A maker of educational kits needs a solar powered walking robot kit in the form of a small puppy. Children of eight and up build it at home or in class, put it on a table in the sun and watch it walk. They should be able to take it apart and build it again without tools, glue or soldering. It is a cheap product, sold in a box or bag with a leaflet.

It runs on sunlight alone, with nothing to charge or replace, and stops in the shade. The child must be able to aim its solar panel at a high or a low sun, and the panel must stay where it is set while the toy walks. The kit belongs to a range whose builds plug together with round 3 mm pegs, so its drive must be usable in other builds.

The maker has a moulding shop with a toolroom and an assembly hall, and buys from the usual trade suppliers of metal parts, springs, wire, sheet goods, castings, motors and electronics.

| Target or limit | Value |
|---|---|
| Volume | 200,000 a year |
| Size in its display pose, everything included | at most 80 long, 70 wide, 80 mm high |
| Mass | at most 25 g |
| Supply in full sun | 1.5 V nominal |
| Power drawn by the drive | 0.06 W |
| Speed on a smooth, level table in full sun | at least 10 mm/s |
| Panel tilt | held settings over at least 60°, no more than 25° apart |
| Sideways pull on any foot | 8 N without damage |
| Force for any one push in assembly | at most 40 N |
| Temperature in the sun | up to 60 °C |
| Free 3 mm peg holes on the drive | at least 2 |
| Safety | EN 71-1 and ASTM F963: no sharp ends within reach |

**Design reasoning**

**What 0.06 W can do**

The power limit decides how the toy walks. A small coreless motor at 1.2 V and 50 mA takes the 0.06 W and turns at 12,000 rpm.

Jointed legs on cranks would step about once a second. That is a reduction of 200, or four gear stages of about 4 each. At 80% a stage, 41% of the power is left before the leg pivots take their share. It also means many more pieces for a child to fit.

The other way is to shake a toy with stiff legs, so that its feet load and unload and it shuffles along. That needs one gear stage and no leg joints. I take it, though the heading is poorly controlled, which stays open.

**A tail that outweighs the puppy**

The shaker can be the tail, a one-sided blade on a lengthwise shaft. The toy weighs 19.4 g, or 0.19 N, so the shaking force should exceed that. The blade has about 0.34 g centred 7.5 mm from the shaft. At 3,000 rpm (314 rad/s) it gives 0.00034 × 0.0075 × 314² = 0.25 N.

Lifting the blade takes 0.025 mN m. That is all the motor gives while running, so a tail straight on the motor shaft has nothing left for friction. A 4:1 stage at 80% turns 0.025 into 0.08 mN m, and about 0.05 at stall into 0.16. These motor torques are estimates.

The tail overhangs the rear bearing by 8.8 mm on a span of about 30 mm, so the two bearings carry about 0.39 N together. With friction of 0.25 on a 0.6 mm radius they take 0.06 mN m. The running mean is therefore 0.06 against 0.08, and the peak 0.085 against 0.16. Dry ABS on steel can reach 0.35 and take all 0.08; the seats then need acetal bushes.

**A gearbox that is also the belly**

The stage has 6 and 24 teeth of module 0.4 at 6.1 mm centres. A 12-tooth pinion would need a 48-tooth wheel with a 19.2 mm pitch circle, as tall as the whole gearbox. The six-tooth pinion needs profile shift and relieved roots. Both gears are acetal, for low friction without oil.

The motor, 6 × 12 mm, lies under the tail shaft in the lower shell, between end stops and under two sprung clips. The upper shell closes over it with four 1.5 mm pegs. The shaft runs in 1.3 mm seats in the plastic, as ball bearings would cost too much for 0.4 N.

The shaft is 1.2 mm stainless wire. A 5 N finger on the tail's spigot, 10.9 mm behind the bearing, puts 54 N mm on it. That is 320 MPa, which lightly drawn wire bears; at 1.0 mm it would be 550, which needs a harder wire. A moulded piece covers each end of the shaft, so neither end can be touched on the finished toy.

Two flat wings, 46 mm across, grow from the upper shell. The rear legs grip them, and each has a free 3 mm peg hole for other builds.

**Legs that hold the body together**

A chassis lies over the gearbox. Each rear leg slides onto a wing from behind, and its 3 mm peg goes up into the chassis, so the rear legs tie the two together. A stud under the chassis also enters a boss on the gearbox. The front legs push into pockets in the chassis, over cross bars. Screws would need a tool.

The feet stand 29.7 mm apart lengthwise, and 23.4 mm (front) and 26 mm (rear) across. The rear legs reach 1.8 mm lower, which leans the body 3.5° forward.

Each leg is a 4 mm channel with a 1.2 mm floor. An 8 N pull on a front foot bends it at the hip with 8 × 30 = 240 N mm. The section modulus there is about 8 mm³, which gives 30 MPa, against about 40 for ABS at yield. The rear legs, cut into by the wing's slot, come to about 33.

**Aiming the head at the sun**

A panel fixed level on the back is simplest. With the sun 30° high it gives half its 75 mA, too little for a motor that wants 50. So the panel becomes the head, on a neck with a hinge at each end.

The cell has three strips in series at 0.5 V each. It is rated at 75 mA in full sun. For a strip of 8.5 × 22.6 mm that is 39 mA/cm², close to the best that silicon gives, so it must be tested. The motor's 50 mA is two thirds of the rating, so the panel may point up to 48° off the sun.

The neck's forks snap over 3 mm bars. Plain friction won't hold the lower hinge: two jaws at 4 N, with friction of 0.3 on a 1.5 mm radius, hold 3.6 N mm, while the shaking is estimated at 27. So the chassis rail has V notches 20° apart and the fork has pawls that fall into them, for an estimated 45 N mm or more. The head is nearly balanced on its bar, where twelve facets between two flats hold about 3 N mm (2 × 4 N × 0.39 mm), against shaking yet to be worked out.

The neck clicks at 0, 20 and 40°, and the head at 0 and 30°. Together they set the panel at six angles over 70°, at most 20° apart. A chin rest on the chassis stops the head before it meets the spinning piece at the front of the shaft.

**Connections without solder or switch**

Each pole has a close-wound spring in the head and another in the gearbox. The child pushes the bare end of a link wire between the coils. Screw terminals need a tool, and plugs cost more. The springs are soldered to the panel board and to the motor leads before packing.

The two link wires, 1.2 mm thick and 90 mm long, loop freely outside the body, so both hinges can move. Red runs on the right and white on the left. They must be kept clear of the tail.

**Moulding 200,000 a year**

Fifteen pieces are moulded, thirteen in ABS and two in acetal. Printing is far too slow for this number. ABS keeps its shape at 60 °C, but takes only about 1.8% strain in a snap. The neck's jaws reach 2%, and 1.6% at every click, so they must be longer or in acetal.

Every moulding opens in a straight line. Bars and clips stand over windows through which the steel reaches them, so no tool needs slides. Walls are mostly 1.2 mm, with about 1° of draft. Tight pegs go into fluted bores where only four small ribs crush, so normal scatter of size doesn't split a boss.

The shaft is cut wire (its knurls aren't drawn yet), the springs are coiled and nickel plated, and the foam pads under the panel are die cut. The panel board is etched and routed FR4. Motor and cell are bought.

**Building it, and taking it apart**

1. Lay motor and springs in the lower shell.
2. Lay in the shaft with its wheel and end pieces, and close the gearbox.
3. Slide the rear legs onto the wings.
4. Push the front legs into the chassis, and the chassis onto the rear legs.
5. Put pads and panel in the head tray, and press the frame on.
6. Snap on neck and head, push on the tail, and fit the wires.

The toy is meant to pull apart by hand, which is to be tested on the closing pegs. The panel stays stuck to its foam pads, and the pinion stays on the motor and the wheel and end pieces on the knurled shaft, which lifts out with them. The pads are sticky on the panel's side only, so that it lifts out of the tray; the frame holds it down. The wire slots cross both seams and take a fingernail.

**Check against the brief**

- Volume: not shown; press and assembly hours are to be worked out. Cost: not costed.
- Size: met in the display pose. The toy is 68 × 46 × 64 mm against 80 × 70 × 80; the wire loops make it about 61 wide and 70 high. With the neck at 40° the head hinge rises about 20 mm, and if the head is then tipped forward the wire loops can stand higher than 80.
- Mass: met, 19.4 g against 25.
- Supply and power: 1.5 V is met by rating, 3 × 0.5 V; the cell's 75 mA is to be tested. Power is missed: the cell feeds the motor directly, and 1.5 V at 50 mA is 0.075 W. A motor for 1.5 V and 40 mA is needed. Shade stops it.
- Speed: to be tested. I estimate 12 to 34 mm/s, tail first and in circles. A circling toy can turn a steep panel away from a low sun and stop. The feet must be changed until it walks straighter, or the maker asked if circling will do.
- Panel tilt: range and steps met, 70° against 60° and 20° against 25°. Holding under shaking is to be tested. Between 40 and 140° the neck has only friction and may creep back to the last click; past about 113° the toy tips over.
- Foot pull: missed at 60 °C by estimate, and still to be tested. The chassis is estimated to yield at 11 N on a front foot. Heat of 60 °C takes about a third of that, so hips and legs must be thicker.
- Push force: to be tested. Each closing peg should take about 10 N, so the gearbox, with four, is right at the limit, and the head, with six, must be pressed a pair at a time. The gearbox's pegs need less grip, and the chassis's push over three 3 mm pegs is to be worked out.
- 60 °C: to be tested, as press fits relax in heat.
- Free peg holes: met, two.
- Safety: missed so far, and still to be tested. The shaft ends are covered once the toy is built, but a loose shaft and the motor's bare shaft would be within reach before that. So the assembly hall presses the pinion on the motor, and the wheel and end pieces on the knurled shaft, for good before packing. Whether they withstand a child's pull, also after 60 °C, is to be tested. The bare ends of the link wires are within reach until they sit in their springs. They need covered tips, blunt to the touch, that still pass between the coils, which have only about 0.5 mm of room to part in their seats. Such a tip has yet to be worked out, and the model doesn't have it. The spinning tail holds only about 1.4 mJ: half of 0.00034 × 0.009² × 314², as the blade's radius of gyration is about 9 mm.

design.py (build123d, millimetres) builds the pieces and their assembly, and ends with product, the parts list, where each made piece names the folder of its shop programs. Its other words: bodies: what moves as one, the first standing still; joins: how the copies of a body hold; joints: a tree, each at 0 in the pose drawn; holds_by: the pair that keeps a setting, or hand, or load; stops: copies that meet at the end of a range; couples: gears, screws, belts and cables; cables: drawn only; order: each copy with the way it comes from, and how far; show: about six seconds of the product at work; yearly: how many are made in a year; spec: the ratings, loads, sizes and flows of such a product; drives: what moves each axis. Part 1 of 2:

FILE: design.py
"""Solar puppy: a snap-together toy that shuffles along on four rigid legs while its one-sided tail spins."""
import functools
import math

from build123d import *


# A pair of sizes is a span (from, to); spans in y stand on both sides of the middle.

# ---- All mouldings
WALL, RIB = 1.2, 1.0
DRAFT, RIB_DRAFT = 1.0, 0.6
PIN_D = 3.0  # the kit's system size: rail, head bar, spigots, hip pegs and feet
GRIP, CRUSH_W, CRUSH_R, FLUTE_DEPTH = 0.06, 0.2, 0.3, 0.15  # by how much a push fit is tight, and the ribs that it crushes
PLAY = 0.1  # round a part that only lies in its seat
PEG_D, PEG_L, PEG_BOSS_D, PEG_GRIP = 1.5, 2.2, 3.7, 0.04  # pegs that close the head and the gearbox under a child's fingers
LEAD_IN, ROOT_R = 0.3, 0.3
OVER = 0.5  # by how much a cut or a joined feature runs past a face

# ---- Stance: x forward from the axis of the chassis's barrel, z up from the soles of the front feet
HIP_Z = 31.5  # underside of the chassis
AXIS_Z = 24.5  # tail shaft, seam of the gearbox and underside of its wings
BOX_X = -11.3  # rear face of the gearbox
REAR_DROP = 1.8  # the rear legs reach this much lower, so that the body leans forward
NECK_RISE = -2  # against the body
HEAD_TILT = 25  # nose down, against the body
TAIL_TURN = 50

# ---- Chassis, z from its underside
BARREL_L, BARREL_Y, BARREL_H, BARREL_R, BARREL_LEAN, BARREL_EDGE_R = 13.0, (2.5, 15.6), 7.5, 5.2, 10, 1.8
BARREL_WINDOW_Y = (7.7, 10.4)
AXLE_NOTCH_W, AXLE_NOTCH_H = 2.2, 3.0
SOCKET_D, SOCKET_Z, SOCKET_TOP = 5.1, 1.0, 4.0  # for the hip pegs
SPINE_X, SPINE_HALF, SPINE_H, SPINE_WINDOW_L = (3.0, 23.0), 5.8, 4.8, 4.8
SADDLE_X = (-6.0, 4.0)  # the narrow part of the spine between the barrels
SHOULDER_X, SHOULDER_Y, SHOULDER_H, SHOULDER_R, SHOULDER_EDGE_R = (10.9, SPINE_X[1]), (5.4, 13.8), 6.5, 2.0, 1.3
SLOT_X, SLOT_Y, SLOT_FOOT_X, SLOT_FOOT_Y, SLOT_R = (12.2, 20.4), (3.6, 5.9), (12.1, 14.3), (3.5, 8.6), 0.5  # only the foot goes through; the slot's floor ties the shoulder on
SPINE_RIB_X, WAIST_R = (15.9, 17.1), 0.8  # a rib across the spine, and its blends into the shoulders
CHIN_REST_X, CHIN_REST_HALF, CHIN_REST_H, CHIN_REST_R = 26.4, 6.7, 4.5, 0.4  # stops the head short of the spinning nose piece
LEG_BAR_X, LEG_BAR_Z, LEG_BAR_D = 15.9, 3.7, 2.7  # takes the fork of a front leg
LEG_WINDOW_L, LEG_WINDOW_Y = 4.2, (9.6, 12.8)
RAIL_X, RAIL_Z, RAIL_Y, RAIL_BEND, RAIL_KNEE, RAIL_FOOT_Z = -8.8, 9.7, 9.6, 3.0, 2.0, 2.2
RAIL_FRONT_X = RAIL_X + PIN_D / 2 + 0.05
RAIL_ROOT_X = -5.5  # where stays and lugs end inside the barrel's wall
LUG_R, LUG_Y = 3.2, (2.05, 3.3)
LUG_WEB = [(-10.8, 7.5), (RAIL_FRONT_X, 2.5), (RAIL_FRONT_X, 0), (RAIL_ROOT_X, 0), (-3.2, 4.2), (-6.2, 11.3)]
STUD_COLLAR_D, STUD_L, STUD_CORE_D = 4.2, 2.6, 1.8  # the stud that enters the gearbox

# ---- Legs, drawn lying flat: x forward, y up, z outward
LEG_T, LEG_EDGE_R, LEG_RIM = 4.0, 1.2, 1.1
ANKLE_Z, ANKLE_R, TOE_R = 4.0, 3.0, 1.1
FRONT_LEG_Y, FRONT_FOOT_X = 11.7, 25.9
FRONT_LEG = [(12.4, HIP_Z), (22.4, 6.2), (24.1, ANKLE_Z), (27.7, ANKLE_Z), (28.6, 6.6), (22.9, HIP_Z)]
TAB_X, TAB_Y, TAB_H, TAB_R, TAB_RIB_X = (12.6, 21.6), (9.8, 12.6), 5.1, 1.2, (13.2, 20.0)
REAR_LEG_Y, REAR_FOOT_X, HAUNCH_Z = 13.0, -3.8, 29.5
REAR_LEG = [(-6.3, HAUNCH_Z), (-6.3, 4.4), (-5.6, ANKLE_Z - REAR_DROP), (-2.0, ANKLE_Z - REAR_DROP), (-0.8, 4.6), (4.7, AXIS_Z), (5.1, AXIS_Z + 2), (5.1, HAUNCH_Z)]
HIP_TAB_X, HIP_TAB_T, HIP_TAB_R, HIP_RIB_W, HIP_PEG_L = (-3.7, 4.8), 3.2, 0.8, 1.8, 4.2
WING_GRIP_L, WING_SLOT_H = 2.5, 2.7  # the slot that grips the rim of a wing

# ---- Neck link, from the rail
NECK_L, NECK_CRANK, NECK_ANGLE = 26.2, 7.3, 45
NECK_H, NECK_W, GROOVE_W, GROOVE_DEPTH, GROOVE_START = 4.0, 3.8, 1.8, 1.3, 7.1
FORK_HALF, FORK_TIP, FORK_TIP_R, FORK_MOUTH = 3.1, 2.5, 0.65, 2.4
# A jaw presses with 4 N at up to 15 MPa as it sits, and is strained 1.6% over a tooth and 2% as it snaps on.
FORK_GRIP, FORK_SLIT_L, FORK_SLIT_W = 0.15, 5.0, 2.0
FORK_JAW, FORK_BLEND_R = [(-NECK_CRANK, NECK_H / 2), (-3.0, FORK_HALF), (FORK_TIP, FORK_HALF)], 2.4  # thick at the slit's root

# ---- Clicks: plain friction creeps under the shaking, so both hinges fall back into their settings
NOTCH_STEP, NOTCHES, NOTCH_BAND = 20, 5, 2.4  # above and below the rail; the neck clicks over at 45 N mm or more and is shaken with 27
RAIL_CORE_D, NOTCH_APEX_D, PAWL_BLUNT = 2.7, 2.6, 0.08  # the notches are square Vs, and a pawl bears on both flanks
BAR_FACETS = 12  # the head is balanced on its bar, which lies between two flats in the fork

# ---- Head: x from its rear edge, z from the seam between frame and tray
HEAD_L, HEAD_W, HEAD_CORNER_R, NOSE_R, CHEEK_R = 50.5, 33.5, 9.0, 19.5, 12.0
FRAME_H, FRAME_LEAN, FRAME_EDGE_R, FRAME_RIM = 2.4, 3, 1.7, 1.5
WINDOW_X, WINDOW_HALF, WINDOW_R, WINDOW_SLOPE = (11.8, 42.5), 12.4, 1.0, 12
WIRE_SLOT_X, WIRE_SLOT_Y, WIRE_SLOT_R, OPENING_EDGE_R = (6.0, 8.5), 4.2, 0.6, 0.4
ARCH_R, ARCH_H = 4.0, 1.5  # two arches in the window's rear wall, over the springs' solder
HEAD_PEGS = [(3.8, 11.0), (10.5, 14.4), (46.2, 6.4)]
TRAY_DEPTH, CHIN_DEPTH, TRAY_STEP_X, TRAY_STEP_R, TRAY_LEAN, TRAY_EDGE_R = 5.6, 3.4, (24.5, 32.5), 15, 14, 2.5
CHANNEL_HALF, CHANNEL_Z, CHANNEL_DRAFT = 2.7, -1.4, 2
CHANNEL_HOLES, CHANNEL_HOLE_HALF = [(1.8, 9.5), (12.9, 19.3), (30.6, 41.5)], 2.4
BAR_X, BAR_Z, BAR_WINDOW_L, BAR_CHEEK_L = 25.0, -4.1, 8.2, 4.0
TRAY_SLOTS = [((21.8, 44.4), (4.1, 6.0)), ((21.8, 44.0), (7.0, 9.9))]
RECESS_X, RECESS_Y, RECESS_Z, RECESS_HOLE_Y = (17.0, 20.6), (4.1, 13.0), -3.0, (10.7, 12.7)
BOARD_RIB_X, NOSE_RIB_HALF, BOARD_RIB_T, BOARD_RIB_H, RIB_NOTCH_H = (21.0, 33.0), 5.2, 1.3, 1.1, 1.3  # ribs that locate the panel, and show in three notches of the window

# ---- Solar panel, in the head
BOARD_X, BOARD_W, BOARD_T, BOARD_Z, BOARD_PLAY = (10.6, 43.0), 24.8, 0.8, -0.2, 0.2
CELL_X, CELL_W, CELL_T, CELL_EDGE_R = (13.6, 41.6), 22.6, 0.6, 0.5  # the resin that is poured over the soldered cell is one slab with it
BUS_L, BUS_W, BUS_T = 21.4, 1.0, 0.1
FINGERS, FINGER_PITCH, FINGER_W = 15, 1.4, 0.3
STRIPS, STRIP_L, FINGER_BREAK = 3, 8.5, 0.15  # in series from the bus forward: the back of each lies on the front of the next
PAD_X, PAD_Y, PAD_T, PAD_R = (33.0, 42.0), (4.6, 10.8), 2.0, 0.5

# ---- Terminal springs: wound coil on coil with 2 N of initial tension; a bare end of 0.3 spreads them and is pinched with about 7 N
SPRING_D, SPRING_WIRE, SPRING_COILS, SPRING_LEG = 3.5, 0.5, 14, 2.8
SPRING_R, SPRING_L = (SPRING_D - SPRING_WIRE) / 2, (SPRING_COILS + 1) * SPRING_WIRE
SPRING_SEAT_D, SPRING_SEAT_L = SPRING_D + 2 * PLAY, 8.1  # a spring drops in free, and has room to grow by the wire
HEAD_LEG_X, HEAD_SPRING_Y, HEAD_SPRING_Z, LEG_HOLE_D = 11.8, 6.3, BOARD_Z - SPRING_D / 2, 0.8  # the legs are soldered through the board
HEAD_SADDLES = [(0.0, 5.5), (10.9, 13.2)]
BOX_SPRING_X, BOX_SPRING_Y = 25.5, 6.6  # the middle of the seat
BOX_SADDLES, BOX_SADDLE_Y = [(20.0, 21.6), (22.5, 24.3), (28.3, 30.9)], (3.6, 12.0)
LEG_DROOP = 17  # in the gearbox the legs point inward between the first two saddles, and a little down

# ---- Gearbox: x from its rear face, z from the seam
BOX_L, BOX_REACH = 34.0, 13.0  # no part of a hull lies further than the reach from the shaft
BOX_FULLNESS = 2.5  # exponent of its sections: 2 would be an ellipse
BOX_ROWS = [  # x, half width, height of the wing shell, depth of the motor shell
    (-0.5, 4.9, 4.3, 4.8), (2, 7.0, 5.7, 8.0), (5, 8.6, 6.6, 10.2), (9, 9.6, 6.9, 11.3), (13, 9.8, 6.9, 11.6), (17, 9.4, 6.7, 11.5),
    (21, 8.5, 6.2, 11.0), (25, 7.4, 5.6, 10.0), (29, 6.3, 4.8, 8.1), (32, 5.0, 4.0, 5.9), (34.5, 3.4, 3.0, 3.6)]
WING_X, WING_SPAN, WING_H, WING_R, WING_EDGE_R, WING_RIM, WING_ROOT_Y = (10.5, 22.8), 46.0, 2.3, 5.5, 0.4, 1.3, 10.4
WING_RIB_Y = [12.2, 15.2]
WING_BOSSES, WING_BOSS_H, BOSS_D = [(sum(WING_X) / 2, 18.6)], 5.0, 5.1
WING_SPOTS, WING_SPOT_D, SPOT_DEPTH = [(19.6, 12.6)], 4.0, 0.2
TOP_BOSS_X, TOP_BOSS_Z, TOP_WINDOW_X, TOP_WINDOW_R = 20.1, (4.0, 8.5), (8.4, 14.2), 0.6
POD_X, POD_R = (19.0, 30.8), 2.85  # housings of the terminal springs
BOX_SLOT_X, BOX_SLOT_Y, BOX_SLOT_R = (23.9, 26.8), (4.5, BOX_REACH), 0.8
BOX_PEGS, BOX_PEG_DEPTH = [(8.5, 7.3), (19.2, 6.6)], 5.4
BEARING_X, BEARING_PLAY, HUB_HOLE_D = (2.3, 3.7), 0.1, 3.8
BELLY_WINDOW_Y, PINION_WINDOW_X, PINION_WINDOW_D = (0.8, 3.7), 5.7, 6.4
REAR_WINDOW_X, REAR_WINDOW_HALF, REAR_WINDOW_Z = (2.0, 4.5), 1.3, -5.5
REAR_SPOT_X, REAR_SPOT_D = 4.2, 5.6
BRIDGE_X, BRIDGE_HALF, BRIDGE_Z, BRIDGE_R = (27.9, 30.5), 3.3, (-5.0, -10.2), 1.2  # wire guide under the nose
BRIDGE_WINDOWS, BRIDGE_WINDOW_HALF = [(25.7, 27.8), (30.6, 32.4)], 2.0
CLIP_X, CLIP_Y, CLIP_Z, CLIP_LEAD_IN, CLIP_GRIP = (12.2, 16.4), (2.45, 4.8), -3.5, 0.7, 0.25  # spring on the motor, so that it can't turn
CLIP_RAMP = 30  # the clips bear on the can this far above its middle, and press it onto its bed, out of the gear's way
STOP_T, STOP_HALF, STOP_NOTCH_R, STOP_PLAY, KEEL_HALF = 1.3, 4.7, 2.15, 0.15, 1.2  # the motor's end stops and bed

# ---- Drive, in the gearbox
MOTOR_X, MOTOR_D, MOTOR_L, MOTOR_RPM = 10.5, 6.0, 12.0, 12000  # coreless motor of the standard size 0612
MOTOR_SHAFT_D, MOTOR_SHAFT_L, MOTOR_NOSE_D, MOTOR_NOSE_L, MOTOR_CAP_T = 0.8, 5.0, 1.6, 0.5, 1.0
# Both gears have long teeth: the contact ratio is 1.16 at centres from 6.03 to 6.18, which covers the bearings' play, and 1.13 at 6.2.
MODULE, PRESSURE_ANGLE, CENTRES, BACKLASH, TIP_GAP, TOOTH_ROOT_R = 0.4, 20, 6.1, 0.08, 0.12, 0.1
PINION_TEETH, PINION_SHIFT, PINION_D, PINION_RELIEF = 6, 0.7, 3.55, 0.07  # its roots are relieved for the wheel's tips
PINION_L, PINION_FLANGE_D, PINION_FLANGE_T, PINION_GAP = 4.5, 3.6, 1.0, 0.9
GEAR_TEETH, GEAR_SHIFT, GEAR_D, GEAR_T, GEAR_X, GEAR_HUB_D, GEAR_HUB_L = 24, -0.4, 10.35, 1.2, 6.8, 3.2, 2.8
RATIO = GEAR_TEETH / PINION_TEETH
SHAFT_D, SHAFT_L, SHAFT_X, SHAFT_POINT = 1.2, 42.0, -3.0, 0.1
KNURL_GRIP = 0.015  # on the plain wire; the knurls stand proud of it and bite
PINION_GRIP, PINION_RIB_W = 0.05, 0.1
END_FLOAT = 0.25  # at each end piece
FLANGE_D, FLANGE_T, FLANGE_EDGE_R, STEP_D, STEP_T, HUB_D, HUB_L = 9.5, 1.2, 0.5, 5.4, 1.2, 3.2, 2.0
SPIGOT_L, SPIGOT_R, TAIL_STOP_D = 5.2, 1.0, 3.6
COLLAR_D, COLLAR_T, NOSE_PIECE_L = 4.8, 1.3, 7.0

# ---- Tail, from its spigot
TAIL_X, TAIL_T, TAIL_TIP_T, TAIL_STEP_Y, TAIL_EDGE_R, TAIL_CORNER_R = -17.1, 1.7, 2.1, -8.1, 0.85, 1.8
TAIL_FORK_L, TAIL_FORK_T, TAIL_FORK_R, TAIL_FORK_ANGLE = 6.0, 2.4, 1.6, 115
TAIL_GRIP, TAIL_MOUTH = 0.08, 2.7  # it goes on at any angle, from the end or from the side; its jaws spring on a slit like the neck's
TAIL_EDGE = [(-2.6, -1.2), (0.4, -8.1), (3.5, -12.0), (7.6, -13.7), (10.9, -11.7), (12.2, -6.5), (11.4, -0.4), (9.9, 4.2)]
TAIL_BACK = [(6.3, 4.3), (2.0, 1.2)]

# ---- Wires, as (point, heading): first in the head's own sizes, then beside the body; 75 of a link wire's 90 lie between its springs
LINK_WIRE_D, MOTOR_LEAD_D = 1.2, 0.4
RED_OVER_HEAD = [((4.4, -10.5, 5.6), (-0.5, -0.8, 0.35)), ((-0.9, -22.6, 7.5), (-0.2, -1, -0.15))]
RED_BESIDE_BODY = [((4.9, -29.0, 59.4), (0.3, 0, -1)), ((9.8, -21.8, 41.0), (0.25, 0.5, -0.8)), ((12.6, -14.0, 28.3), (0.2, 0.55, -0.8))]
RED_SLEEVE = [((10.2, -8.8, 29.5), (-1, -0.15, 0.2)), ((4.5, -8.9, 29.6), (-1, 0, 0))]
WHITE_OVER_HEAD = [((4.0, 11.8, 8.6), (-0.2, 1, 0.15)), ((7.0, 20.0, -3.0), (0.4, 0.25, -1))]
WHITE_BESIDE_BODY = [((11.0, 29.5, 35.5), (0.1, 0.15, -1)), ((12.8, 15.0, 28.0), (0.1, -1, -0.3))]
LEAD_ROOT, LEAD_LOOP = (1.0, 0.8), (24.8, 2.0, -3.1)  # on the motor's end cap, and where a lead turns back to its spring


# ---------------------------------------------------------------- Sketches and features that many pieces share
def pad(x, y, radius=0.0, shape=Rectangle):
    """A rectangle or slot from x[0] to x[1]: one across the middle if y is a half width, a left and a right one if y is (from, to)."""
    width, places = (y[1] - y[0], (sum(y) / 2, -sum(y) / 2)) if isinstance(y, tuple) else (2 * y, (0,))
    with BuildSketch() as sketch:
        with Locations(*[(sum(x) / 2, at) for at in places]):
            shape(x[1] - x[0], width)
        if radius:
            fillet(sketch.vertices(), radius)
    return sketch.sketch


def mirrored(places):
    return sorted({(x, side * y) for x, y in places for side in (1, -1)})


def discs(places, diameter):
    """Circles at these places and at their mirror images."""
    with BuildSketch() as sketch:
        with Locations(*mirrored(places)):
            Circle(diameter / 2)
    return sketch.sketch


def sockets(places, pin, grip=GRIP, land=CRUSH_W, depth=FLUTE_DEPTH):
    """Tight bores, fluted so that only four ribs are left to crush and the wall round them isn't strained."""
    bore = (pin - grip) / 2
    ends = [Vector(bore, 0).rotate(Axis.Z, side * (45 - math.degrees(land / 2 / bore))) for side in (-1, 1)]
    with BuildSketch() as flute:
        with BuildLine():
            ThreePointArc(ends[0], (bore + depth, 0), ends[1])
            Line(ends[1], ends[0])
        make_face()
    with BuildSketch() as sketch:
        add(discs(places, 2 * bore))
        with Locations(*mirrored(places)), PolarLocations(0, 4):
            add(flute.sketch)
    return sketch.sketch


def drafted(sketch, z0, z1, mode=Mode.ADD, draft=DRAFT):
    """Extrudes the sketch from z0 to z1, narrowing on the way."""
    prism = extrude(sketch, amount=abs(z1 - z0), taper=draft, mode=Mode.PRIVATE)
    add(Pos(0, 0, z0) * (prism if z1 > z0 else prism.mirror(Plane.XY)), mode=mode)


def around(middle, length):
    return middle - length / 2, middle + length / 2


def inset(span, by):
    return span[0] + by, span[1] - by


def rods(x, y, z, diameter, mode=Mode.ADD):
    """Cylinders along x, at +y and -y."""
    with Locations(*sorted({(sum(x) / 2, side * y, z) for side in (1, -1)})):
        Cylinder(diameter / 2, x[1] - x[0], rotation=(0, 90, 0), mode=mode)


def cross_bar(x, z, diameter, length, mode=Mode.ADD):
    """A cylinder along y, across the middle."""
    with Locations((x, 0, z)):
        Cylinder(diameter / 2, length, rotation=(90, 0, 0), mode=mode)


def pegs(places, diameter=PEG_D, top=0.0, length=PEG_L):
    """Pegs that point down, with a lead-in."""
    drafted(discs(places, diameter), top, top - length + LEAD_IN, draft=0)
    drafted(discs(places, diameter), top - length + LEAD_IN, top - length, draft=30)


def peg_holes(places):
    drafted(sockets(places, PEG_D, PEG_GRIP), 0, -PEG_L - PLAY, draft=0)


def spring_lead_ins(x, y, z, side):
    """Ramps at both ends of a pair of spring seats, from their rim at z upward (side 1) or downward (-1)."""
    drafted(pad(inset(x, -LEAD_IN), around(y, SPRING_D)), z, z + side * 2 * LEAD_IN, draft=30)


def fork_gap(eye, mouth, slit_l, slit_w):
    """The eye of a fork that opens toward +x, with its narrower mouth, the lead-in, and the slit that lets the jaws spring."""
    throat = math.sqrt(eye ** 2 - mouth ** 2) / 2 + LEAD_IN
    with BuildSketch() as gap:
        Circle(eye / 2)
        SlotOverall(slit_l, slit_w, align=(Align.MAX, Align.CENTER))
        side = [(0, mouth / 2), (throat, mouth / 2), (FORK_TIP + OVER, PIN_D / 2 + LEAD_IN)]
        Polygon(*[(x, -y) for x, y in side], *side[::-1], align=None)
    return gap.sketch


def wedges(gap, blunt):
    """Two opposed square Vs on the y axis, their apexes so far apart and cut back by so much: notches of the rail, or the pawls for them."""
    with BuildSketch() as pair:
        with PolarLocations(gap / 2, 2, start_angle=90):
            Polygon((blunt, blunt), (blunt, -blunt), (OVER, -OVER), (OVER, OVER), align=None)
    return pair.sketch


# ---------------------------------------------------------------- Chassis
STUD, STUD_TOP = [(BOX_X + TOP_BOSS_X, 0)], AXIS_Z + TOP_BOSS_Z[1] - HIP_Z
HIP_SOCKETS = [(0, REAR_LEG_Y)]


def barrel(wall):
    """The two arched housings of the rear legs, or the room inside their wall."""
    with BuildPart() as part:
        with BuildSketch(Plane.XZ) as arch:
            Trapezoid(BARREL_L - 2 * wall, BARREL_H - wall, 90 - BARREL_LEAN, align=(Align.CENTER, Align.MIN))
            fillet(arch.vertices().group_by(Axis.Y)[-1], BARREL_R - wall)
        extrude(amount=BARREL_Y[1] + OVER, both=True)
        drafted(pad(around(0, 2 * BARREL_L), inset(BARREL_Y, wall)), 0, BARREL_H + OVER, Mode.INTERSECT)
        fillet([e for e in part.edges() if abs(e.center().Y) > BARREL_Y[1] - wall - OVER and e.center().Z > OVER], BARREL_EDGE_R - wall)
    return part.part


def under_rail():
    """All that lies below the middle line of the rail and between those of its stays."""
    with BuildPart() as part:
        with BuildSketch(Plane.YZ.offset(RAIL_FRONT_X)) as arch:
            Rectangle(2 * RAIL_Y, RAIL_Z, align=(Align.CENTER, Align.MIN))
            fillet(arch.vertices().group_by(Axis.Y)[-1], RAIL_BEND)
        extrude(amount=-2 * LUG_R)
    return part.part


def over_knee():
    """All that lies ahead of the middle line of the stays and above that of their feet."""
    with BuildPart() as part:
        with BuildSketch(Plane.XZ) as corner:
            with Locations((RAIL_X, RAIL_FOOT_Z)):
                Rectangle(2 * RAIL_KNEE, RAIL_Z, align=(Align.MIN, Align.MIN))
            fillet(corner.vertices().sort_by_distance((RAIL_X, RAIL_FOOT_Z))[0], RAIL_KNEE)
        extrude(amount=BARREL_Y[1], both=True)
    return part.part


def lug():
    """One of the two plates that guide the neck, drafted both ways from the parting line."""
    behind = RAIL_X - 2 * LUG_R
    with BuildPart() as part:
        with BuildSketch(Plane.XZ):
            with Locations((RAIL_X, RAIL_Z)):
                Circle(LUG_R)
            Polygon(*LUG_WEB, align=None)
        extrude(amount=-RAIL_Y)
        with BuildPart(mode=Mode.INTERSECT):
            drafted(pad((behind, 0), inset(LUG_Y, -RAIL_Z * math.tan(math.radians(RIB_DRAFT)))), 0, RAIL_Z + LUG_R + OVER, draft=RIB_DRAFT)
            drafted(pad((behind - OVER, RAIL_FRONT_X), RAIL_Y), 0, RAIL_Z, Mode.SUBTRACT, 0)
            drafted(pad((behind, RAIL_ROOT_X), LUG_Y), RAIL_Z, 0, draft=RIB_DRAFT)
    return part.part


def rail_notches():
    """The rail's section between the lugs: notched above and below, where the mould draws, and relieved so that the jaws rest at any other angle."""
    with BuildSketch() as section:
        Circle(PIN_D / 2)
        Rectangle(NOTCH_BAND, 2 * PIN_D, mode=Mode.INTERSECT)
        with Locations(*[Rot(0, 0, NECK_RISE + (k - NOTCHES // 2) * NOTCH_STEP) for k in range(NOTCHES)]):
            add(wedges(NOTCH_APEX_D, PAWL_BLUNT / 2), mode=Mode.SUBTRACT)
        Circle(RAIL_CORE_D / 2)
    return section.sketch


def rail():
    """The round rail that the neck swings on, with its two stays and guide lugs."""
    shoulder, knee, fill = RAIL_Z - RAIL_BEND, RAIL_FOOT_Z + RAIL_KNEE, (PIN_D - PLAY) / 2
    with BuildPart() as part:
        with BuildLine() as path:
            Line((RAIL_X, 0, RAIL_Z), (RAIL_X, RAIL_Y - RAIL_BEND, RAIL_Z))
            TangentArc((RAIL_X, RAIL_Y - RAIL_BEND, RAIL_Z), (RAIL_X, RAIL_Y, shoulder), tangent=(0, 1, 0))
            Line((RAIL_X, RAIL_Y, shoulder), (RAIL_X, RAIL_Y, knee))
            TangentArc((RAIL_X, RAIL_Y, knee), (RAIL_X + RAIL_KNEE, RAIL_Y, RAIL_FOOT_Z), tangent=(0, 0, -1))
            Line((RAIL_X + RAIL_KNEE, RAIL_Y, RAIL_FOOT_Z), (RAIL_ROOT_X + OVER, RAIL_Y, RAIL_FOOT_Z))
        with BuildSketch(Plane((RAIL_X, 0, RAIL_Z), x_dir=(3, 0, 4), z_dir=(0, 1, 0))):
            Circle(PIN_D / 2)
        sweep(path=path.wire())
        with BuildSketch(Plane.XZ):
            with Locations((RAIL_X, RAIL_Z)):
                Circle(PIN_D)
                add(rail_notches(), mode=Mode.SUBTRACT)
        extrude(amount=-sum(LUG_Y) / 2, mode=Mode.SUBTRACT)
        with BuildPart():  # the inner front corner of each stay is square, as no steel can reach it
            add(under_rail())
            add(over_knee(), mode=Mode.INTERSECT)
            drafted(pad(around(RAIL_X, 2 * fill), around(RAIL_Y, 2 * fill)), 0, RAIL_Z, Mode.INTERSECT, 0)
        drafted(pad((RAIL_FRONT_X, RAIL_ROOT_X), around(RAIL_Y, PIN_D + 2 * PLAY)), 0, RAIL_FOOT_Z)
        add(lug())
        mirror(about=Plane.XZ)
    return part.part


@functools.cache
def chassis_skin():
    with BuildPart() as part:
        with BuildSketch(mode=Mode.PRIVATE) as shoulders:
            add(pad(SHOULDER_X, SHOULDER_Y))
            fillet(shoulders.vertices().filter_by(lambda v: abs(v.Y) > SPINE_HALF), SHOULDER_R)
        drafted(shoulders.sketch, 0, SHOULDER_H)
        fillet(part.edges().group_by(Axis.Z)[-1], SHOULDER_EDGE_R)
        with BuildPart() as chin_rest:
            drafted(pad((SPINE_X[1] - WALL, CHIN_REST_X), CHIN_REST_HALF, CHIN_REST_R + LEAD_IN), 0, CHIN_REST_H)
            fillet(chin_rest.edges().group_by(Axis.Z)[-1], CHIN_REST_R)
        add(barrel(0))
        with BuildSketch(mode=Mode.PRIVATE) as spine:
            add(pad(SPINE_X, SPINE_HALF))
            add(pad((SHOULDER_X[0], SLOT_FOOT_X[0]), SLOT_FOOT_Y[1]))
            fillet(spine.vertices().filter_by(lambda v: math.isclose(v.X, SHOULDER_X[0]) and abs(v.Y) < SPINE_HALF + OVER), WAIST_R)
        drafted(spine.sketch, 0, SPINE_H)
        drafted(pad(SADDLE_X, BARREL_Y[0] + WALL / 2), 0, SPINE_H)
        add(rail())
        pegs(STUD, PIN_D, STUD_TOP, STUD_L)
    return part.part


@functools.cache
def chassis_room():
    with BuildPart() as part:
        add(barrel(WALL))
        drafted(discs(HIP_SOCKETS, SOCKET_D), BARREL_H, SOCKET_Z, Mode.SUBTRACT)
        drafted(sockets(HIP_SOCKETS, PIN_D), SOCKET_Z, SOCKET_TOP, draft=0)
        drafted(discs(HIP_SOCKETS, PIN_D + LEAD_IN), SOCKET_Z, SOCKET_Z + LEAD_IN, draft=40)
        with BuildPart():  # notches in the end walls, for the ribs of the rear legs
            with BuildSketch(Plane.XZ):
                SlotOverall(2 * AXLE_NOTCH_H, AXLE_NOTCH_W, rotation=90)
            extrude(amount=BARREL_Y[1] + OVER, both=True)
            drafted(pad(around(0, BARREL_L), (REAR_LEG_Y, BARREL_Y[1] + OVER)), 0, BARREL_H, Mode.INTERSECT, 0)
        with BuildPart():  # under the spine
            drafted(pad((SADDLE_X[0] + WALL, BARREL_L / 2 + WALL), BARREL_Y[0] - PLAY), 0, SPINE_H - WALL)
            drafted(pad((BARREL_L / 2, SHOULDER_X[0]), SPINE_HALF - WALL, ROOT_R), 0, SPINE_H - WALL)
            for x in ((SHOULDER_X[0] - WALL, SPINE_RIB_X[0]), (SPINE_RIB_X[1], SLOT_X[1])):  # its side walls step in and run on past the slots
                drafted(pad(x, SLOT_Y[0] - WALL, ROOT_R), 0, SPINE_H - WALL)
            drafted(pad((SLOT_X[1] + WALL, CHIN_REST_X - WALL), CHIN_REST_HALF - WALL, ROOT_R), 0, CHIN_REST_H - WALL)
            drafted(discs(STUD, STUD_COLLAR_D), SPINE_H, STUD_TOP, Mode.SUBTRACT)
            drafted(discs(STUD, PIN_D), STUD_TOP, 0, Mode.SUBTRACT, 0)
        drafted(pad((SLOT_FOOT_X[1] + RIB, TAB_X[1]), (SLOT_Y[1] + RIB, TAB_Y[0] - PLAY - RIB)), 0, SHOULDER_H - WALL)
        with BuildPart():  # pockets for the tabs of the front legs, with crush ribs on both walls
            drafted(pad(inset(TAB_X, -PLAY), inset(TAB_Y, -PLAY)), 0, SHOULDER_H - WALL, draft=RIB_DRAFT)
            drafted(discs([(x, y) for x in TAB_RIB_X for y in inset(TAB_Y, GRIP / 2 - CRUSH_R)], 2 * CRUSH_R), LEAD_IN, SHOULDER_H, Mode.SUBTRACT, 0)
            cross_bar(LEG_BAR_X, LEG_BAR_Z, LEG_BAR_D, 2 * SHOULDER_Y[1], Mode.SUBTRACT)
            drafted(pad(around(LEG_BAR_X, LEG_WINDOW_L), LEG_WINDOW_Y, SLOT_R), SHOULDER_H, LEG_BAR_Z, Mode.SUBTRACT)
    return part.part


@functools.cache
def chassis_windows():
    with BuildPart() as part:
        drafted(pad(around(LEG_BAR_X, LEG_WINDOW_L), LEG_WINDOW_Y, SLOT_R), SHOULDER_H, LEG_BAR_Z)
        cross_bar(LEG_BAR_X, LEG_BAR_Z, LEG_BAR_D, 2 * SHOULDER_Y[1], Mode.SUBTRACT)
        drafted(pad(SLOT_X, SLOT_Y, SLOT_R), SHOULDER_H + OVER, WALL)
        drafted(pad(SLOT_FOOT_X, SLOT_FOOT_Y, SLOT_R), SHOULDER_H + OVER, -OVER)
        drafted(pad(around(0, SPINE_WINDOW_L), BARREL_Y[0] - 2 * PLAY), SPINE_H + OVER, SPINE_H - WALL - OVER)
        drafted(pad(around(0, AXLE_NOTCH_W), BARREL_WINDOW_Y), BARREL_H + OVER, BARREL_H - WALL - OVER)
        drafted(discs(HIP_SOCKETS, PIN_D + LEAD_IN), BARREL_H + OVER, SOCKET_TOP)
        drafted(discs(STUD, STUD_CORE_D), SPINE_H + OVER, STUD_TOP - RIB, draft=3)
    return part.part


def make_chassis():
    with BuildPart() as part:
        add(chassis_skin())
        add(chassis_room(), mode=Mode.SUBTRACT)
        add(chassis_windows(), mode=Mode.SUBTRACT)
    return part.part


# ---------------------------------------------------------------- Legs
WING_EDGE_X, HIP_TAB_TOP = BOX_X + WING_X[0], HIP_Z + SOCKET_Z
SLOT_END_X = WING_EDGE_X - 2 * PLAY


def leg_blade(outline):
    """The tapered body of a leg, drafted both ways from its middle and rounded on its outer face."""
    with BuildPart() as part:
        with BuildSketch(mode=Mode.PRIVATE) as side:
            Polygon(*outline, align=None)
            fillet(side.vertices().sort_by(Axis.Y)[2:4], ANKLE_R)
        drafted(side.sketch, 0, LEG_T / 2)
        drafted(side.sketch, 0, -LEG_T / 2)
        fillet(part.edges().group_by(Axis.Z)[-1].sort_by(Axis.Y)[:-1], LEG_EDGE_R)
    return part.part


def leg_pocket(outline, floor):
    """The hollow in the inner face of a leg, which leaves a rim all round the outline."""
    with BuildPart() as part:
        with BuildSketch(Plane.XY.offset(-LEG_T / 2)):
            Polygon(*outline, align=None)
            offset(amount=-LEG_RIM, kind=Kind.INTERSECTION)
        extrude(amount=floor + LEG_T / 2)
        draft(part.faces().filter_by(Axis.Z, reverse=True), Plane.XY.offset(-LEG_T / 2), DRAFT)
        fillet(part.edges().filter_by(lambda e: e.center().Z > OVER - LEG_T / 2), ROOT_R)
    return part.part


def round_peg(x, root, tip):
    """A peg of the system size along y, with a rounded tip."""
    with BuildPart() as part:
        with Locations((x, (root + tip) / 2, 0)):
            Cylinder(PIN_D / 2, abs(tip - root), rotation=(90, 0, 0))
        fillet(part.edges().filter_by(GeomType.CIRCLE).sort_by(Axis.Y)[-1 if tip > root else 0], TOE_R)
    return part.part


@functools.cache
def front_leg_skin():
    with BuildPart() as part:
        add(leg_blade(FRONT_LEG))
        add(round_peg(FRONT_FOOT_X, ANKLE_Z + OVER, 0))
        with BuildSketch(Plane.XY.offset(TAB_Y[0] - FRONT_LEG_Y)) as tab:
            with Locations((sum(TAB_X) / 2, HIP_Z - OVER)):
                Rectangle(TAB_X[1] - TAB_X[0], TAB_H + OVER, align=(Align.CENTER, Align.MIN))
            fillet(tab.vertices().group_by(Axis.Y)[-1], TAB_R)
            with Locations((LEG_BAR_X, HIP_Z + LEG_BAR_Z + TAB_H / 2)):
                SlotCenterToCenter(TAB_H, LEG_BAR_D - GRIP, rotation=90, mode=Mode.SUBTRACT)
            chamfer(tab.vertices().group_by(Axis.Y)[-1].sort_by(Axis.X)[1:3], LEAD_IN)
        extrude(amount=TAB_Y[1] - TAB_Y[0])
    return part.part


@functools.cache
def front_leg_room():
    return leg_pocket(FRONT_LEG, LEG_T / 2 - WALL)


@functools.cache
def rear_leg_skin():
    tab_h, jaw, mouth = HIP_TAB_TOP - HAUNCH_Z + OVER, AXIS_Z + WING_H - GRIP / 2, REAR_LEG[-1][0] + OVER
    with BuildPart() as part:
        add(leg_blade(REAR_LEG))
        add(round_peg(REAR_FOOT_X, ANKLE_Z - REAR_DROP + OVER, -REAR_DROP))
        add(round_peg(0, HIP_TAB_TOP - OVER, HIP_TAB_TOP + HIP_PEG_L))
        with BuildSketch(Plane.XY.offset(-LEG_T / 2)) as tab:
            with Locations((sum(HIP_TAB_X) / 2, HIP_TAB_TOP)):
                Rectangle(HIP_TAB_X[1] - HIP_TAB_X[0], tab_h, align=(Align.CENTER, Align.MAX))
            fillet(tab.vertices().group_by(Axis.Y)[-1], HIP_TAB_R)
        extrude(amount=HIP_TAB_T)
        with Locations((0, HIP_TAB_TOP, 0)):
            Box(HIP_RIB_W, tab_h, LEG_T / 2, align=(Align.CENTER, Align.MAX, Align.MIN))
        with BuildSketch():  # the wing's slot, with a ramp up to its tight end
            Polygon((SLOT_END_X, AXIS_Z), (mouth, AXIS_Z), (mouth, AXIS_Z + WING_SLOT_H), (WING_EDGE_X + WING_GRIP_L + 2 * LEAD_IN, AXIS_Z + WING_SLOT_H),
                    (WING_EDGE_X + WING_GRIP_L, jaw), (SLOT_END_X, jaw), align=None)
        extrude(amount=LEG_T, both=True, mode=Mode.SUBTRACT)
    return part.part


@functools.cache
def rear_leg_room():
    arm_x, arm_y = (SLOT_END_X - LEG_RIM, HIP_TAB_X[1]), (AXIS_Z + WING_SLOT_H, HIP_TAB_TOP)
    with BuildPart() as part:
        add(leg_pocket([*REAR_LEG[:6], (SLOT_END_X, AXIS_Z), (SLOT_END_X, HAUNCH_Z)], LEG_T / 2 - WALL))
        add(leg_pocket([(arm_x[i], arm_y[j]) for i, j in ((0, 0), (1, 0), (1, 1), (0, 1))], HIP_TAB_T - LEG_T / 2 - RIB))
    return part.part


def make_right_front_leg():
    with BuildPart() as part:
        add(front_leg_skin())
        add(front_leg_room(), mode=Mode.SUBTRACT)
    return part.part


def make_left_front_leg():
    with BuildPart() as part:
        mirror(make_right_front_leg(), about=Plane.XY)
    return part.part


def make_right_rear_leg():
    with BuildPart() as part:
        add(rear_leg_skin())
        add(rear_leg_room(), mode=Mode.SUBTRACT)
    return part.part


def make_left_rear_leg():
    with BuildPart() as part:
        mirror(make_right_rear_leg(), about=Plane.XY)
    return part.part


# ---------------------------------------------------------------- Neck and tail
NECK_KNEE = Vector(NECK_L, 0)
HEAD_FORK = NECK_KNEE + Vector(NECK_CRANK, 0).rotate(Axis.Z, NECK_ANGLE)
BAR_FLATS = PIN_D * math.cos(math.pi / BAR_FACETS)


def make_neck_link():
    forks = [Location((0, 0), 180), Location((HEAD_FORK.X, HEAD_FORK.Y), NECK_ANGLE)]
    knee = Vector(-NECK_H / 2 * math.tan(math.radians(NECK_ANGLE / 2)), NECK_H / 2)

    def jaw(fork, hand):
        return [(fork * Pos(x, hand * y)).position for x, y in FORK_JAW]

    under = [*jaw(forks[0], 1)[::-1], NECK_KNEE - knee, *jaw(forks[1], -1)[1:]]
    over = [*jaw(forks[1], 1)[:0:-1], NECK_KNEE + knee, *jaw(forks[0], -1)]
    with BuildPart() as part:
        with BuildSketch() as side:
            Polygon(*under, *over, align=None)
            fillet([side.vertices().sort_by_distance(p)[0] for p in under[1:-1] + over[1:-1]], FORK_BLEND_R)
            with Locations(*forks):
                add(fork_gap(PIN_D, FORK_MOUTH, FORK_SLIT_L, FORK_SLIT_W), mode=Mode.SUBTRACT)
            with Locations(forks[0]):  # a pawl in each jaw, for the rail's notches
                add(wedges(NOTCH_APEX_D - FORK_GRIP, PAWL_BLUNT))
            with Locations(forks[1]):  # a flat in each jaw, for the facets of the head's bar
                add(pad(around(0, PIN_D / 2), ((BAR_FLATS - FORK_GRIP) / 2, PIN_D / 2 + OVER)))
            tips = [v for v in side.vertices() for fork in forks if math.isclose((fork.inverse() * Pos(v.X, v.Y)).position.X, FORK_TIP, abs_tol=0.01)]
            fillet(tips, FORK_TIP_R)
        extrude(amount=NECK_W / 2, both=True)
        with BuildSketch(mode=Mode.PRIVATE) as groove:
            SlotCenterPoint(((GROOVE_START + NECK_L) / 2, 0), NECK_KNEE, GROOVE_W)
        for face in (1, -1):
            drafted(groove.sketch, face * NECK_W / 2, face * (NECK_W / 2 - GROOVE_DEPTH), Mode.SUBTRACT, 0)
    return part.part


def make_tail():
    with BuildPart() as part:
        with BuildSketch() as leaf:
            with BuildLine():
                Spline(*TAIL_EDGE)
                Polyline(TAIL_EDGE[-1], *TAIL_BACK, TAIL_EDGE[0])
            make_face()
            fillet(leaf.vertices().sort_by(Axis.Y)[-2:], TAIL_CORNER_R)
        extrude(amount=TAIL_TIP_T / 2, both=True)
        fillet(part.edges().filter_by(Axis.Z, reverse=True), TAIL_EDGE_R)
        reach = 2 * part.part.bounding_box().diagonal
        with Locations(*[(0, TAIL_STEP_Y, face * (TAIL_T + TAIL_TIP_T) / 2) for face in (1, -1)]):  # thinned, but for the tip that gives the unbalance
            Box(reach, reach, TAIL_TIP_T, align=(Align.CENTER, Align.MIN, Align.CENTER), mode=Mode.SUBTRACT)
        with BuildPart() as root:
            with BuildSketch():
                with Locations(Rot(0, 0, TAIL_FORK_ANGLE) * Pos(FORK_TIP, 0)):
                    RectangleRounded(TAIL_FORK_L, 2 * FORK_HALF, TAIL_FORK_R, align=(Align.MAX, Align.CENTER))
            extrude(amount=TAIL_FORK_T / 2, both=True)
            fillet(root.edges().filter_by(Axis.Z, reverse=True), LEAD_IN)
        with BuildSketch():
            with Locations(Rot(0, 0, TAIL_FORK_ANGLE)):
                add(fork_gap(PIN_D - TAIL_GRIP, TAIL_MOUTH, FORK_SLIT_L, FORK_SLIT_W))
        extrude(amount=TAIL_FORK_T, both=True, mode=Mode.SUBTRACT)
    return part.part


# ---------------------------------------------------------------- Head
HEAD_SPRING_SPAN = (HEAD_LEG_X + SPRING_WIRE - SPRING_SEAT_L, HEAD_LEG_X + SPRING_WIRE)
LEG_HOLES = [(HEAD_LEG_X, side * HEAD_SPRING_Y + SPRING_R) for side in (-1, 1)]
BROW_PEG, NOSE_PEG = HEAD_PEGS[0], HEAD_PEGS[-1]
NOSE_TIE_Y = (NOSE_PEG[1] - RIB, NOSE_PEG[1] + PEG_BOSS_D / 2)  # joins the nose's bosses to the wall beside them, so that no fin of steel stands between


def head_outline(by=0.0):
    """The D-shaped outline of the head, set in by so much."""
    half, nose, cheek, corner = HEAD_W / 2 - by, NOSE_R - by, CHEEK_R - by, HEAD_CORNER_R - by
    turn = math.asin((half - cheek) / (nose - cheek))
    centre = HEAD_L - NOSE_R
    straight, blend = centre + (nose - cheek) * math.cos(turn), (centre + nose * math.cos(turn), nose * math.sin(turn))
    with BuildSketch() as outline:
        with BuildLine():
            Line((by, half - corner), (by, corner - half))
            RadiusArc((by, corner - half), (by + corner, -half), -corner)
            Line((by + corner, -half), (straight, -half))
            RadiusArc((straight, -half), (blend[0], -blend[1]), -cheek)
            RadiusArc((blend[0], -blend[1]), blend, -nose)
            RadiusArc(blend, (straight, half), -cheek)
            Line((straight, half), (by + corner, half))
            RadiusArc((by + corner, half), (by, half - corner), -corner)
        make_face()
    return outline.sketch


def wire_slots(wider=0.0):
    return pad(inset(WIRE_SLOT_X, -wider), (WIRE_SLOT_Y - wider, HEAD_W), WIRE_SLOT_R + wider)


def board_ribs(inward=0.0, wider=0.0):
    """The ribs beside and ahead of the panel, or, grown by so much, their notches in the frame."""
    side, nose = BOARD_W / 2 + PLAY, BOARD_X[1] + PLAY
    return pad(inset(BOARD_RIB_X, -wider), (side - inward, side + BOARD_RIB_T + wider)) + pad((nose - 2 * inward, nose + BOARD_RIB_T + wider), NOSE_RIB_HALF + wider)


@functools.cache
def frame_skin():
    with BuildPart() as part:
        drafted(head_outline(), 0, FRAME_H, draft=FRAME_LEAN)
        fillet(part.edges().group_by(Axis.Z)[-1], FRAME_EDGE_R)
        drafted(pad(WINDOW_X, WINDOW_HALF, WINDOW_R), FRAME_H, 0, Mode.SUBTRACT, WINDOW_SLOPE)
        fillet(part.faces().sort_by(Axis.Z)[-1].inner_wires()[0].edges(), OPENING_EDGE_R)
        drafted(wire_slots(), FRAME_H + OVER, -OVER, Mode.SUBTRACT)
        sides = [f for f in part.faces(Select.LAST) if WIRE_SLOT_X[0] - OVER < f.bounding_box().min.X and f.bounding_box().max.X < WIRE_SLOT_X[1] + OVER]
        fillet([e for f in sides for e in f.edges() if e.bounding_box().max.Z > OVER and sum(e in g.edges() for g in sides) == 1], OPENING_EDGE_R)
        pegs(HEAD_PEGS)
    return part.part


@functools.cache
def frame_room():
    with BuildPart() as part:
        with BuildSketch():  # cored out under the brow and the nose
            add(head_outline(FRAME_RIM))
            add(pad(inset(BOARD_X, -WALL), HEAD_W), mode=Mode.SUBTRACT)
            add(wire_slots(RIB), mode=Mode.SUBTRACT)
            add(discs(HEAD_PEGS, PEG_BOSS_D), mode=Mode.SUBTRACT)
            add(pad((BOARD_X[1], NOSE_PEG[0]), NOSE_TIE_Y), mode=Mode.SUBTRACT)
        extrude(amount=FRAME_H - WALL)
        extrude(pad(inset(BOARD_X, -BOARD_PLAY), BOARD_W / 2 + BOARD_PLAY), amount=BOARD_Z + BOARD_T)  # rebate for the panel
        extrude(pad(inset(HEAD_SPRING_SPAN, -OVER), around(HEAD_SPRING_Y, SPRING_D)), amount=BOARD_Z + BOARD_T)  # and for its springs
        with BuildPart():
            rods(around(WINDOW_X[0], 2 * RIB), HEAD_SPRING_Y, ARCH_H - ARCH_R, 2 * ARCH_R)
            split(bisect_by=Plane.XY.offset(OVER))
        extrude(board_ribs(BOARD_PLAY + OVER, BOARD_PLAY), amount=RIB_NOTCH_H)
    return part.part


def make_head_frame():
    with BuildPart() as part:
        add(frame_skin())
        add(frame_room(), mode=Mode.SUBTRACT)
    return part.part


TRAY_X = (-2 * OVER, HEAD_L + 2 * OVER)
BAR_TURN = (NECK_RISE + NECK_ANGLE + HEAD_TILT) % (360 / BAR_FACETS) - 180 / BAR_FACETS


def head_bar():
    """The faceted bar that the head tilts on, turned so that two facets lie square on the fork's flats."""
    with BuildPart() as part:
        with BuildSketch(Plane.XZ):
            with Locations((BAR_X, BAR_Z)):
                RegularPolygon(PIN_D / 2, BAR_FACETS, rotation=BAR_TURN)
        extrude(amount=CHANNEL_HALF + OVER, both=True)
    return part.part


def tray_hull(wall):
    """The tray's dish, deep at the rear and shallow under the nose, or the room inside its wall."""
    deep, chin = wall - TRAY_DEPTH, wall - CHIN_DEPTH
    with BuildPart() as part:
        drafted(head_outline(wall), 0, -TRAY_DEPTH - OVER, draft=TRAY_LEAN)
        with BuildSketch(Plane.XZ) as side:
            Polygon((TRAY_X[0], OVER), (TRAY_X[0], deep), (TRAY_STEP_X[0], deep), (TRAY_STEP_X[1], chin), (TRAY_X[1], chin), (TRAY_X[1], OVER), align=None)
            fillet(side.vertices().filter_by(lambda v: 0 < v.X < HEAD_L), TRAY_STEP_R)
        extrude(amount=HEAD_W, both=True, mode=Mode.INTERSECT)
        floor = [f for f in part.faces() if f.normal_at().Z < -0.8]
        fillet([e for f in floor for e in f.edges() if sum(e in g.edges() for g in floor) == 1], TRAY_EDGE_R - wall)
    return part.part


@functools.cache
def tray_skin():
    cheeks = pad(around(BAR_X, BAR_CHEEK_L), (LUG_Y[0], CHANNEL_HALF + RIB))
    with BuildPart() as part:
        add(tray_hull(0))
        with BuildPart(mode=Mode.SUBTRACT):  # the neck's channel, narrowed by two cheeks at the bar
            drafted(pad(TRAY_X, CHANNEL_HALF), -TRAY_DEPTH - OVER, CHANNEL_Z, draft=CHANNEL_DRAFT)
            drafted(cheeks, BAR_Z, -TRAY_DEPTH - OVER, Mode.SUBTRACT)
            drafted(cheeks, BAR_Z, 0, Mode.SUBTRACT, 0)
        add(head_bar())
        with BuildPart():
            drafted(board_ribs(), -TRAY_DEPTH, BOARD_RIB_H, draft=RIB_DRAFT)
            split(bisect_by=Plane.XY)
    return part.part

@functools.cache
def tray_room():
    with BuildPart() as part:
        add(tray_hull(WALL))
        drafted(pad(TRAY_X, CHANNEL_HALF + RIB + PLAY), -TRAY_DEPTH, BOARD_Z - PLAY, Mode.SUBTRACT, CHANNEL_DRAFT)
        drafted(pad(inset(RECESS_X, -RIB), (CHANNEL_HALF, HEAD_W / 2)), -TRAY_DEPTH, RECESS_Z + RIB, Mode.SUBTRACT)
        drafted(board_ribs(), -TRAY_DEPTH, OVER, Mode.SUBTRACT, RIB_DRAFT)
        drafted(discs(HEAD_PEGS, PEG_BOSS_D) + pad((NOSE_PEG[0], HEAD_L), NOSE_TIE_Y), -TRAY_DEPTH, OVER, Mode.SUBTRACT)
        for x, reach in zip(HEAD_SADDLES, (BROW_PEG[1], HEAD_SPRING_Y + SPRING_D / 2 + WALL)):  # the rear ones run into the brow's bosses
            drafted(pad(x, (CHANNEL_HALF, reach)), -TRAY_DEPTH, HEAD_SPRING_Z, Mode.SUBTRACT)
        for x in HEAD_SPRING_SPAN:  # end walls, which keep a pull on the wire off the solder
            drafted(pad(around(x, 2 * WALL), around(HEAD_SPRING_Y, SPRING_D)), -TRAY_DEPTH, BOARD_Z - OVER, Mode.SUBTRACT)
        drafted(pad(HEAD_SPRING_SPAN, around(HEAD_SPRING_Y, SPRING_SEAT_D)), HEAD_SPRING_Z, 0, draft=0)
        rods(HEAD_SPRING_SPAN, HEAD_SPRING_Y, HEAD_SPRING_Z, SPRING_SEAT_D)
        spring_lead_ins(HEAD_SPRING_SPAN, HEAD_SPRING_Y, BOARD_Z - OVER, -1)
        peg_holes(HEAD_PEGS)
        with BuildPart():  # open over the bar, down to its two outermost corners
            drafted(pad(around(BAR_X, BAR_CHEEK_L - 2 * PLAY), LUG_Y[0] + PLAY), 0, BAR_Z - OVER)
            split(bisect_by=Plane(Pos(BAR_X, 0, BAR_Z) * Rot(0, -BAR_TURN, 0)))
            add(head_bar(), mode=Mode.SUBTRACT)
    return part.part


@functools.cache
def tray_windows():
    below, above_floor = -TRAY_DEPTH - OVER, WALL - CHIN_DEPTH + OVER
    window, cheek = around(BAR_X, BAR_WINDOW_L), inset(around(BAR_X, BAR_CHEEK_L), LEAD_IN)
    with BuildPart() as part:
        for x in CHANNEL_HOLES:
            drafted(pad(x, CHANNEL_HOLE_HALF, shape=SlotOverall), CHANNEL_Z - PLAY, 0)
        for x in ((window[0], cheek[0]), (cheek[1], window[1])):
            drafted(pad(x, LUG_Y[0] + PLAY), CHANNEL_Z - PLAY, 0)
        for x, y in TRAY_SLOTS:
            drafted(pad(x, y, shape=SlotOverall), below, above_floor)
        drafted(pad(RECESS_X, RECESS_Y), below, RECESS_Z)
        drafted(pad(inset(RECESS_X, LEAD_IN), RECESS_HOLE_Y), RECESS_Z, above_floor)
        drafted(wire_slots(PLAY), below, OVER)
    return part.part


def make_head_tray():
    with BuildPart() as part:
        add(tray_skin())
        add(tray_room(), mode=Mode.SUBTRACT)
        add(tray_windows(), mode=Mode.SUBTRACT)
    return part.part


def make_panel_board():
    with BuildPart() as part:
        extrude(pad(BOARD_X, BOARD_W / 2), amount=BOARD_T)
        with Locations(*LEG_HOLES):
            Hole(LEG_HOLE_D / 2)
    return part.part


def make_solar_cell():
    with BuildPart() as part:
        extrude(pad(CELL_X, CELL_W / 2), amount=CELL_T)
        fillet(part.edges().group_by(Axis.Z)[-1].sort_by(Axis.X)[1:], CELL_EDGE_R)
    return part.part


def make_cell_collector():
    """The cell's front electrode: fine fingers that gather the current, and the bus ribbon that leads it down to the board."""
    with BuildPart() as part:
        with BuildSketch(Plane.XY.offset(CELL_T)):
            add(pad((CELL_X[0] - BUS_W / 2, CELL_X[0] + BUS_W / 2), BUS_L / 2))
            with Locations((CELL_X[0] + STRIPS * STRIP_L / 2, 0)), GridLocations(STRIP_L, FINGER_PITCH, STRIPS, FINGERS):
                Rectangle(STRIP_L - FINGER_BREAK, FINGER_W)
        extrude(amount=BUS_T)
        extrude(pad((CELL_X[0] - BUS_W / 2, CELL_X[0] - BUS_T), BUS_L / 2), amount=CELL_T)
    return part.part


def make_pad():
    with BuildPart() as part:
        with BuildSketch():
            RectangleRounded(PAD_X[1] - PAD_X[0], PAD_Y[1] - PAD_Y[0], PAD_R)
        extrude(amount=PAD_T)
    return part.part


def make_terminal_spring():
    """A close-wound coil along z; its first turn starts from a straight leg that points to -y."""
    start, pitch = Vector(SPRING_R, 0, SPRING_WIRE / 2), SPRING_WIRE + 0.005  # the plating's thickness lies between the turns
    with BuildPart() as part:
        with BuildLine() as path:
            turn = Helix(pitch, pitch, SPRING_R, (0, 0, start.Z), mode=Mode.PRIVATE)
            leg = Line(start - Vector(0, SPRING_LEG), start)
            add([Pos(0, 0, k * pitch) * turn for k in range(SPRING_COILS)])
        with BuildSketch(Plane(leg @ 0, z_dir=leg % 0)):
            Circle(SPRING_WIRE / 2)
        sweep(path=path.wire())
    return part.part


# ---------------------------------------------------------------- Gearbox
BOX_SPRING_SPAN = around(BOX_SPRING_X, SPRING_SEAT_L)


def box_section(x, half, high, side):
    """A full arch across the gearbox that starts just past the seam and leans in from there, for draft."""
    steps, lean, points = 12, math.tan(math.radians(2 * DRAFT)), []
    for step in range(steps + 1):
        cos, sin = math.cos(step * math.pi / steps), math.sin(step * math.pi / steps)
        radius = (abs(cos) ** BOX_FULLNESS + abs(sin) ** BOX_FULLNESS) ** (-1 / BOX_FULLNESS)
        z = (high + OVER) * radius * sin - OVER
        points.append(Vector(x, (half - lean * z) * radius * cos, side * z))
    return Face(Wire([Edge.make_spline(points, parameters=list(range(steps + 1))), Edge.make_line(points[-1], points[0])]))


def box_hull(side, wall=0.0):
    """One half of the egg-shaped gearbox (side 1 above the seam, -1 below), or the room inside its wall."""
    sections = []
    for k, row in enumerate(BOX_ROWS):
        before, after = BOX_ROWS[max(k - 1, 0)], BOX_ROWS[min(k + 1, len(BOX_ROWS) - 1)]
        half, high = (row[i] - wall * math.hypot(1, (after[i] - before[i]) / (after[0] - before[0])) for i in (1, 2 if side > 0 else 3))
        sections.append(box_section(row[0], half, high, side))
    with BuildPart() as part:
        loft(sections)
        drafted(pad(inset((0, BOX_L), wall), BOX_REACH), 0, side * BOX_REACH, Mode.INTERSECT)
    return part.part


def box_skin(side):
    """The hull with the two pods of the terminal springs."""
    with BuildPart() as part:
        rods(POD_X, BOX_SPRING_Y, 0, 2 * POD_R)
        split(bisect_by=Plane.XY, keep=Keep.TOP if side > 0 else Keep.BOTTOM)
        add(box_hull(side))
    return part.part


def box_room(side):
    """What both shells have inside: rear bearing wall, peg bosses, spring saddles and the seats of the shaft."""
    with BuildPart() as part:
        add(box_hull(side, WALL))
        for ribs in (pad(BEARING_X, BOX_REACH), discs(BOX_PEGS, PEG_BOSS_D), *(pad(x, BOX_SADDLE_Y) for x in BOX_SADDLES)):
            drafted(ribs, side * BOX_REACH, 0, Mode.SUBTRACT, RIB_DRAFT)
        with BuildPart():
            rods(BOX_SPRING_SPAN, BOX_SPRING_Y, 0, SPRING_SEAT_D)
            spring_lead_ins(BOX_SPRING_SPAN, BOX_SPRING_Y, 0, side)
            rods((-OVER, WALL + OVER), 0, 0, HUB_HOLE_D)
            rods((0, BOX_L + OVER), 0, 0, SHAFT_D + BEARING_PLAY)
            split(bisect_by=Plane.XY, keep=Keep.TOP if side > 0 else Keep.BOTTOM)
    return part.part


def box_slots(side):
    """The two slots in which the link wires reach the springs."""
    drafted(pad(BOX_SLOT_X, BOX_SLOT_Y, BOX_SLOT_R), side * BOX_REACH, -side * OVER)


@functools.cache
def wing_shell_skin():
    with BuildPart() as part:
        drafted(pad(WING_X, WING_SPAN / 2, WING_R), 0, WING_H)
        fillet(part.edges().group_by(Axis.Z)[-1], WING_EDGE_R)
        with BuildSketch(Plane.XY.offset(WING_H)):
            add(pad(inset(WING_X, WING_RIM), WING_SPAN / 2 - WING_RIM, WING_R - WING_RIM))
            add(pad(WING_X, WING_ROOT_Y), mode=Mode.SUBTRACT)
            for y in WING_RIB_Y:
                add(pad(WING_X, around(y, RIB)), mode=Mode.SUBTRACT)
        extrude(amount=WALL - WING_H, mode=Mode.SUBTRACT)
        drafted(discs(WING_BOSSES, BOSS_D), WALL, WING_BOSS_H)
        add(box_skin(1))
        drafted(discs([(TOP_BOSS_X, 0)], BOSS_D + PLAY), *TOP_BOSS_Z)
        pegs(BOX_PEGS)
    return part.part


@functools.cache
def wing_shell_room():
    with BuildPart() as part:
        add(box_room(1))
        extrude(discs(WING_SPOTS, WING_SPOT_D), amount=SPOT_DEPTH)
    return part.part


@functools.cache
def wing_shell_windows():
    root, top = TOP_BOSS_Z
    with BuildPart() as part:
        box_slots(1)
        drafted(pad(TOP_WINDOW_X, (TOP_WINDOW_X[1] - TOP_WINDOW_X[0]) / 2, TOP_WINDOW_R), top, root)
        drafted(discs(WING_BOSSES, PIN_D), WING_BOSS_H, WALL, draft=RIB_DRAFT)
        drafted(sockets([(TOP_BOSS_X, 0)], PIN_D), top, root, draft=0)
        drafted(discs([(TOP_BOSS_X, 0)], PIN_D + LEAD_IN), top, top - LEAD_IN, draft=40)
    return part.part


def make_wing_shell():
    with BuildPart() as part:
        add(wing_shell_skin())
        add(wing_shell_room(), mode=Mode.SUBTRACT)
        add(wing_shell_windows(), mode=Mode.SUBTRACT)
    return part.part


MOTOR_SPAN = (MOTOR_X, MOTOR_X + MOTOR_L)
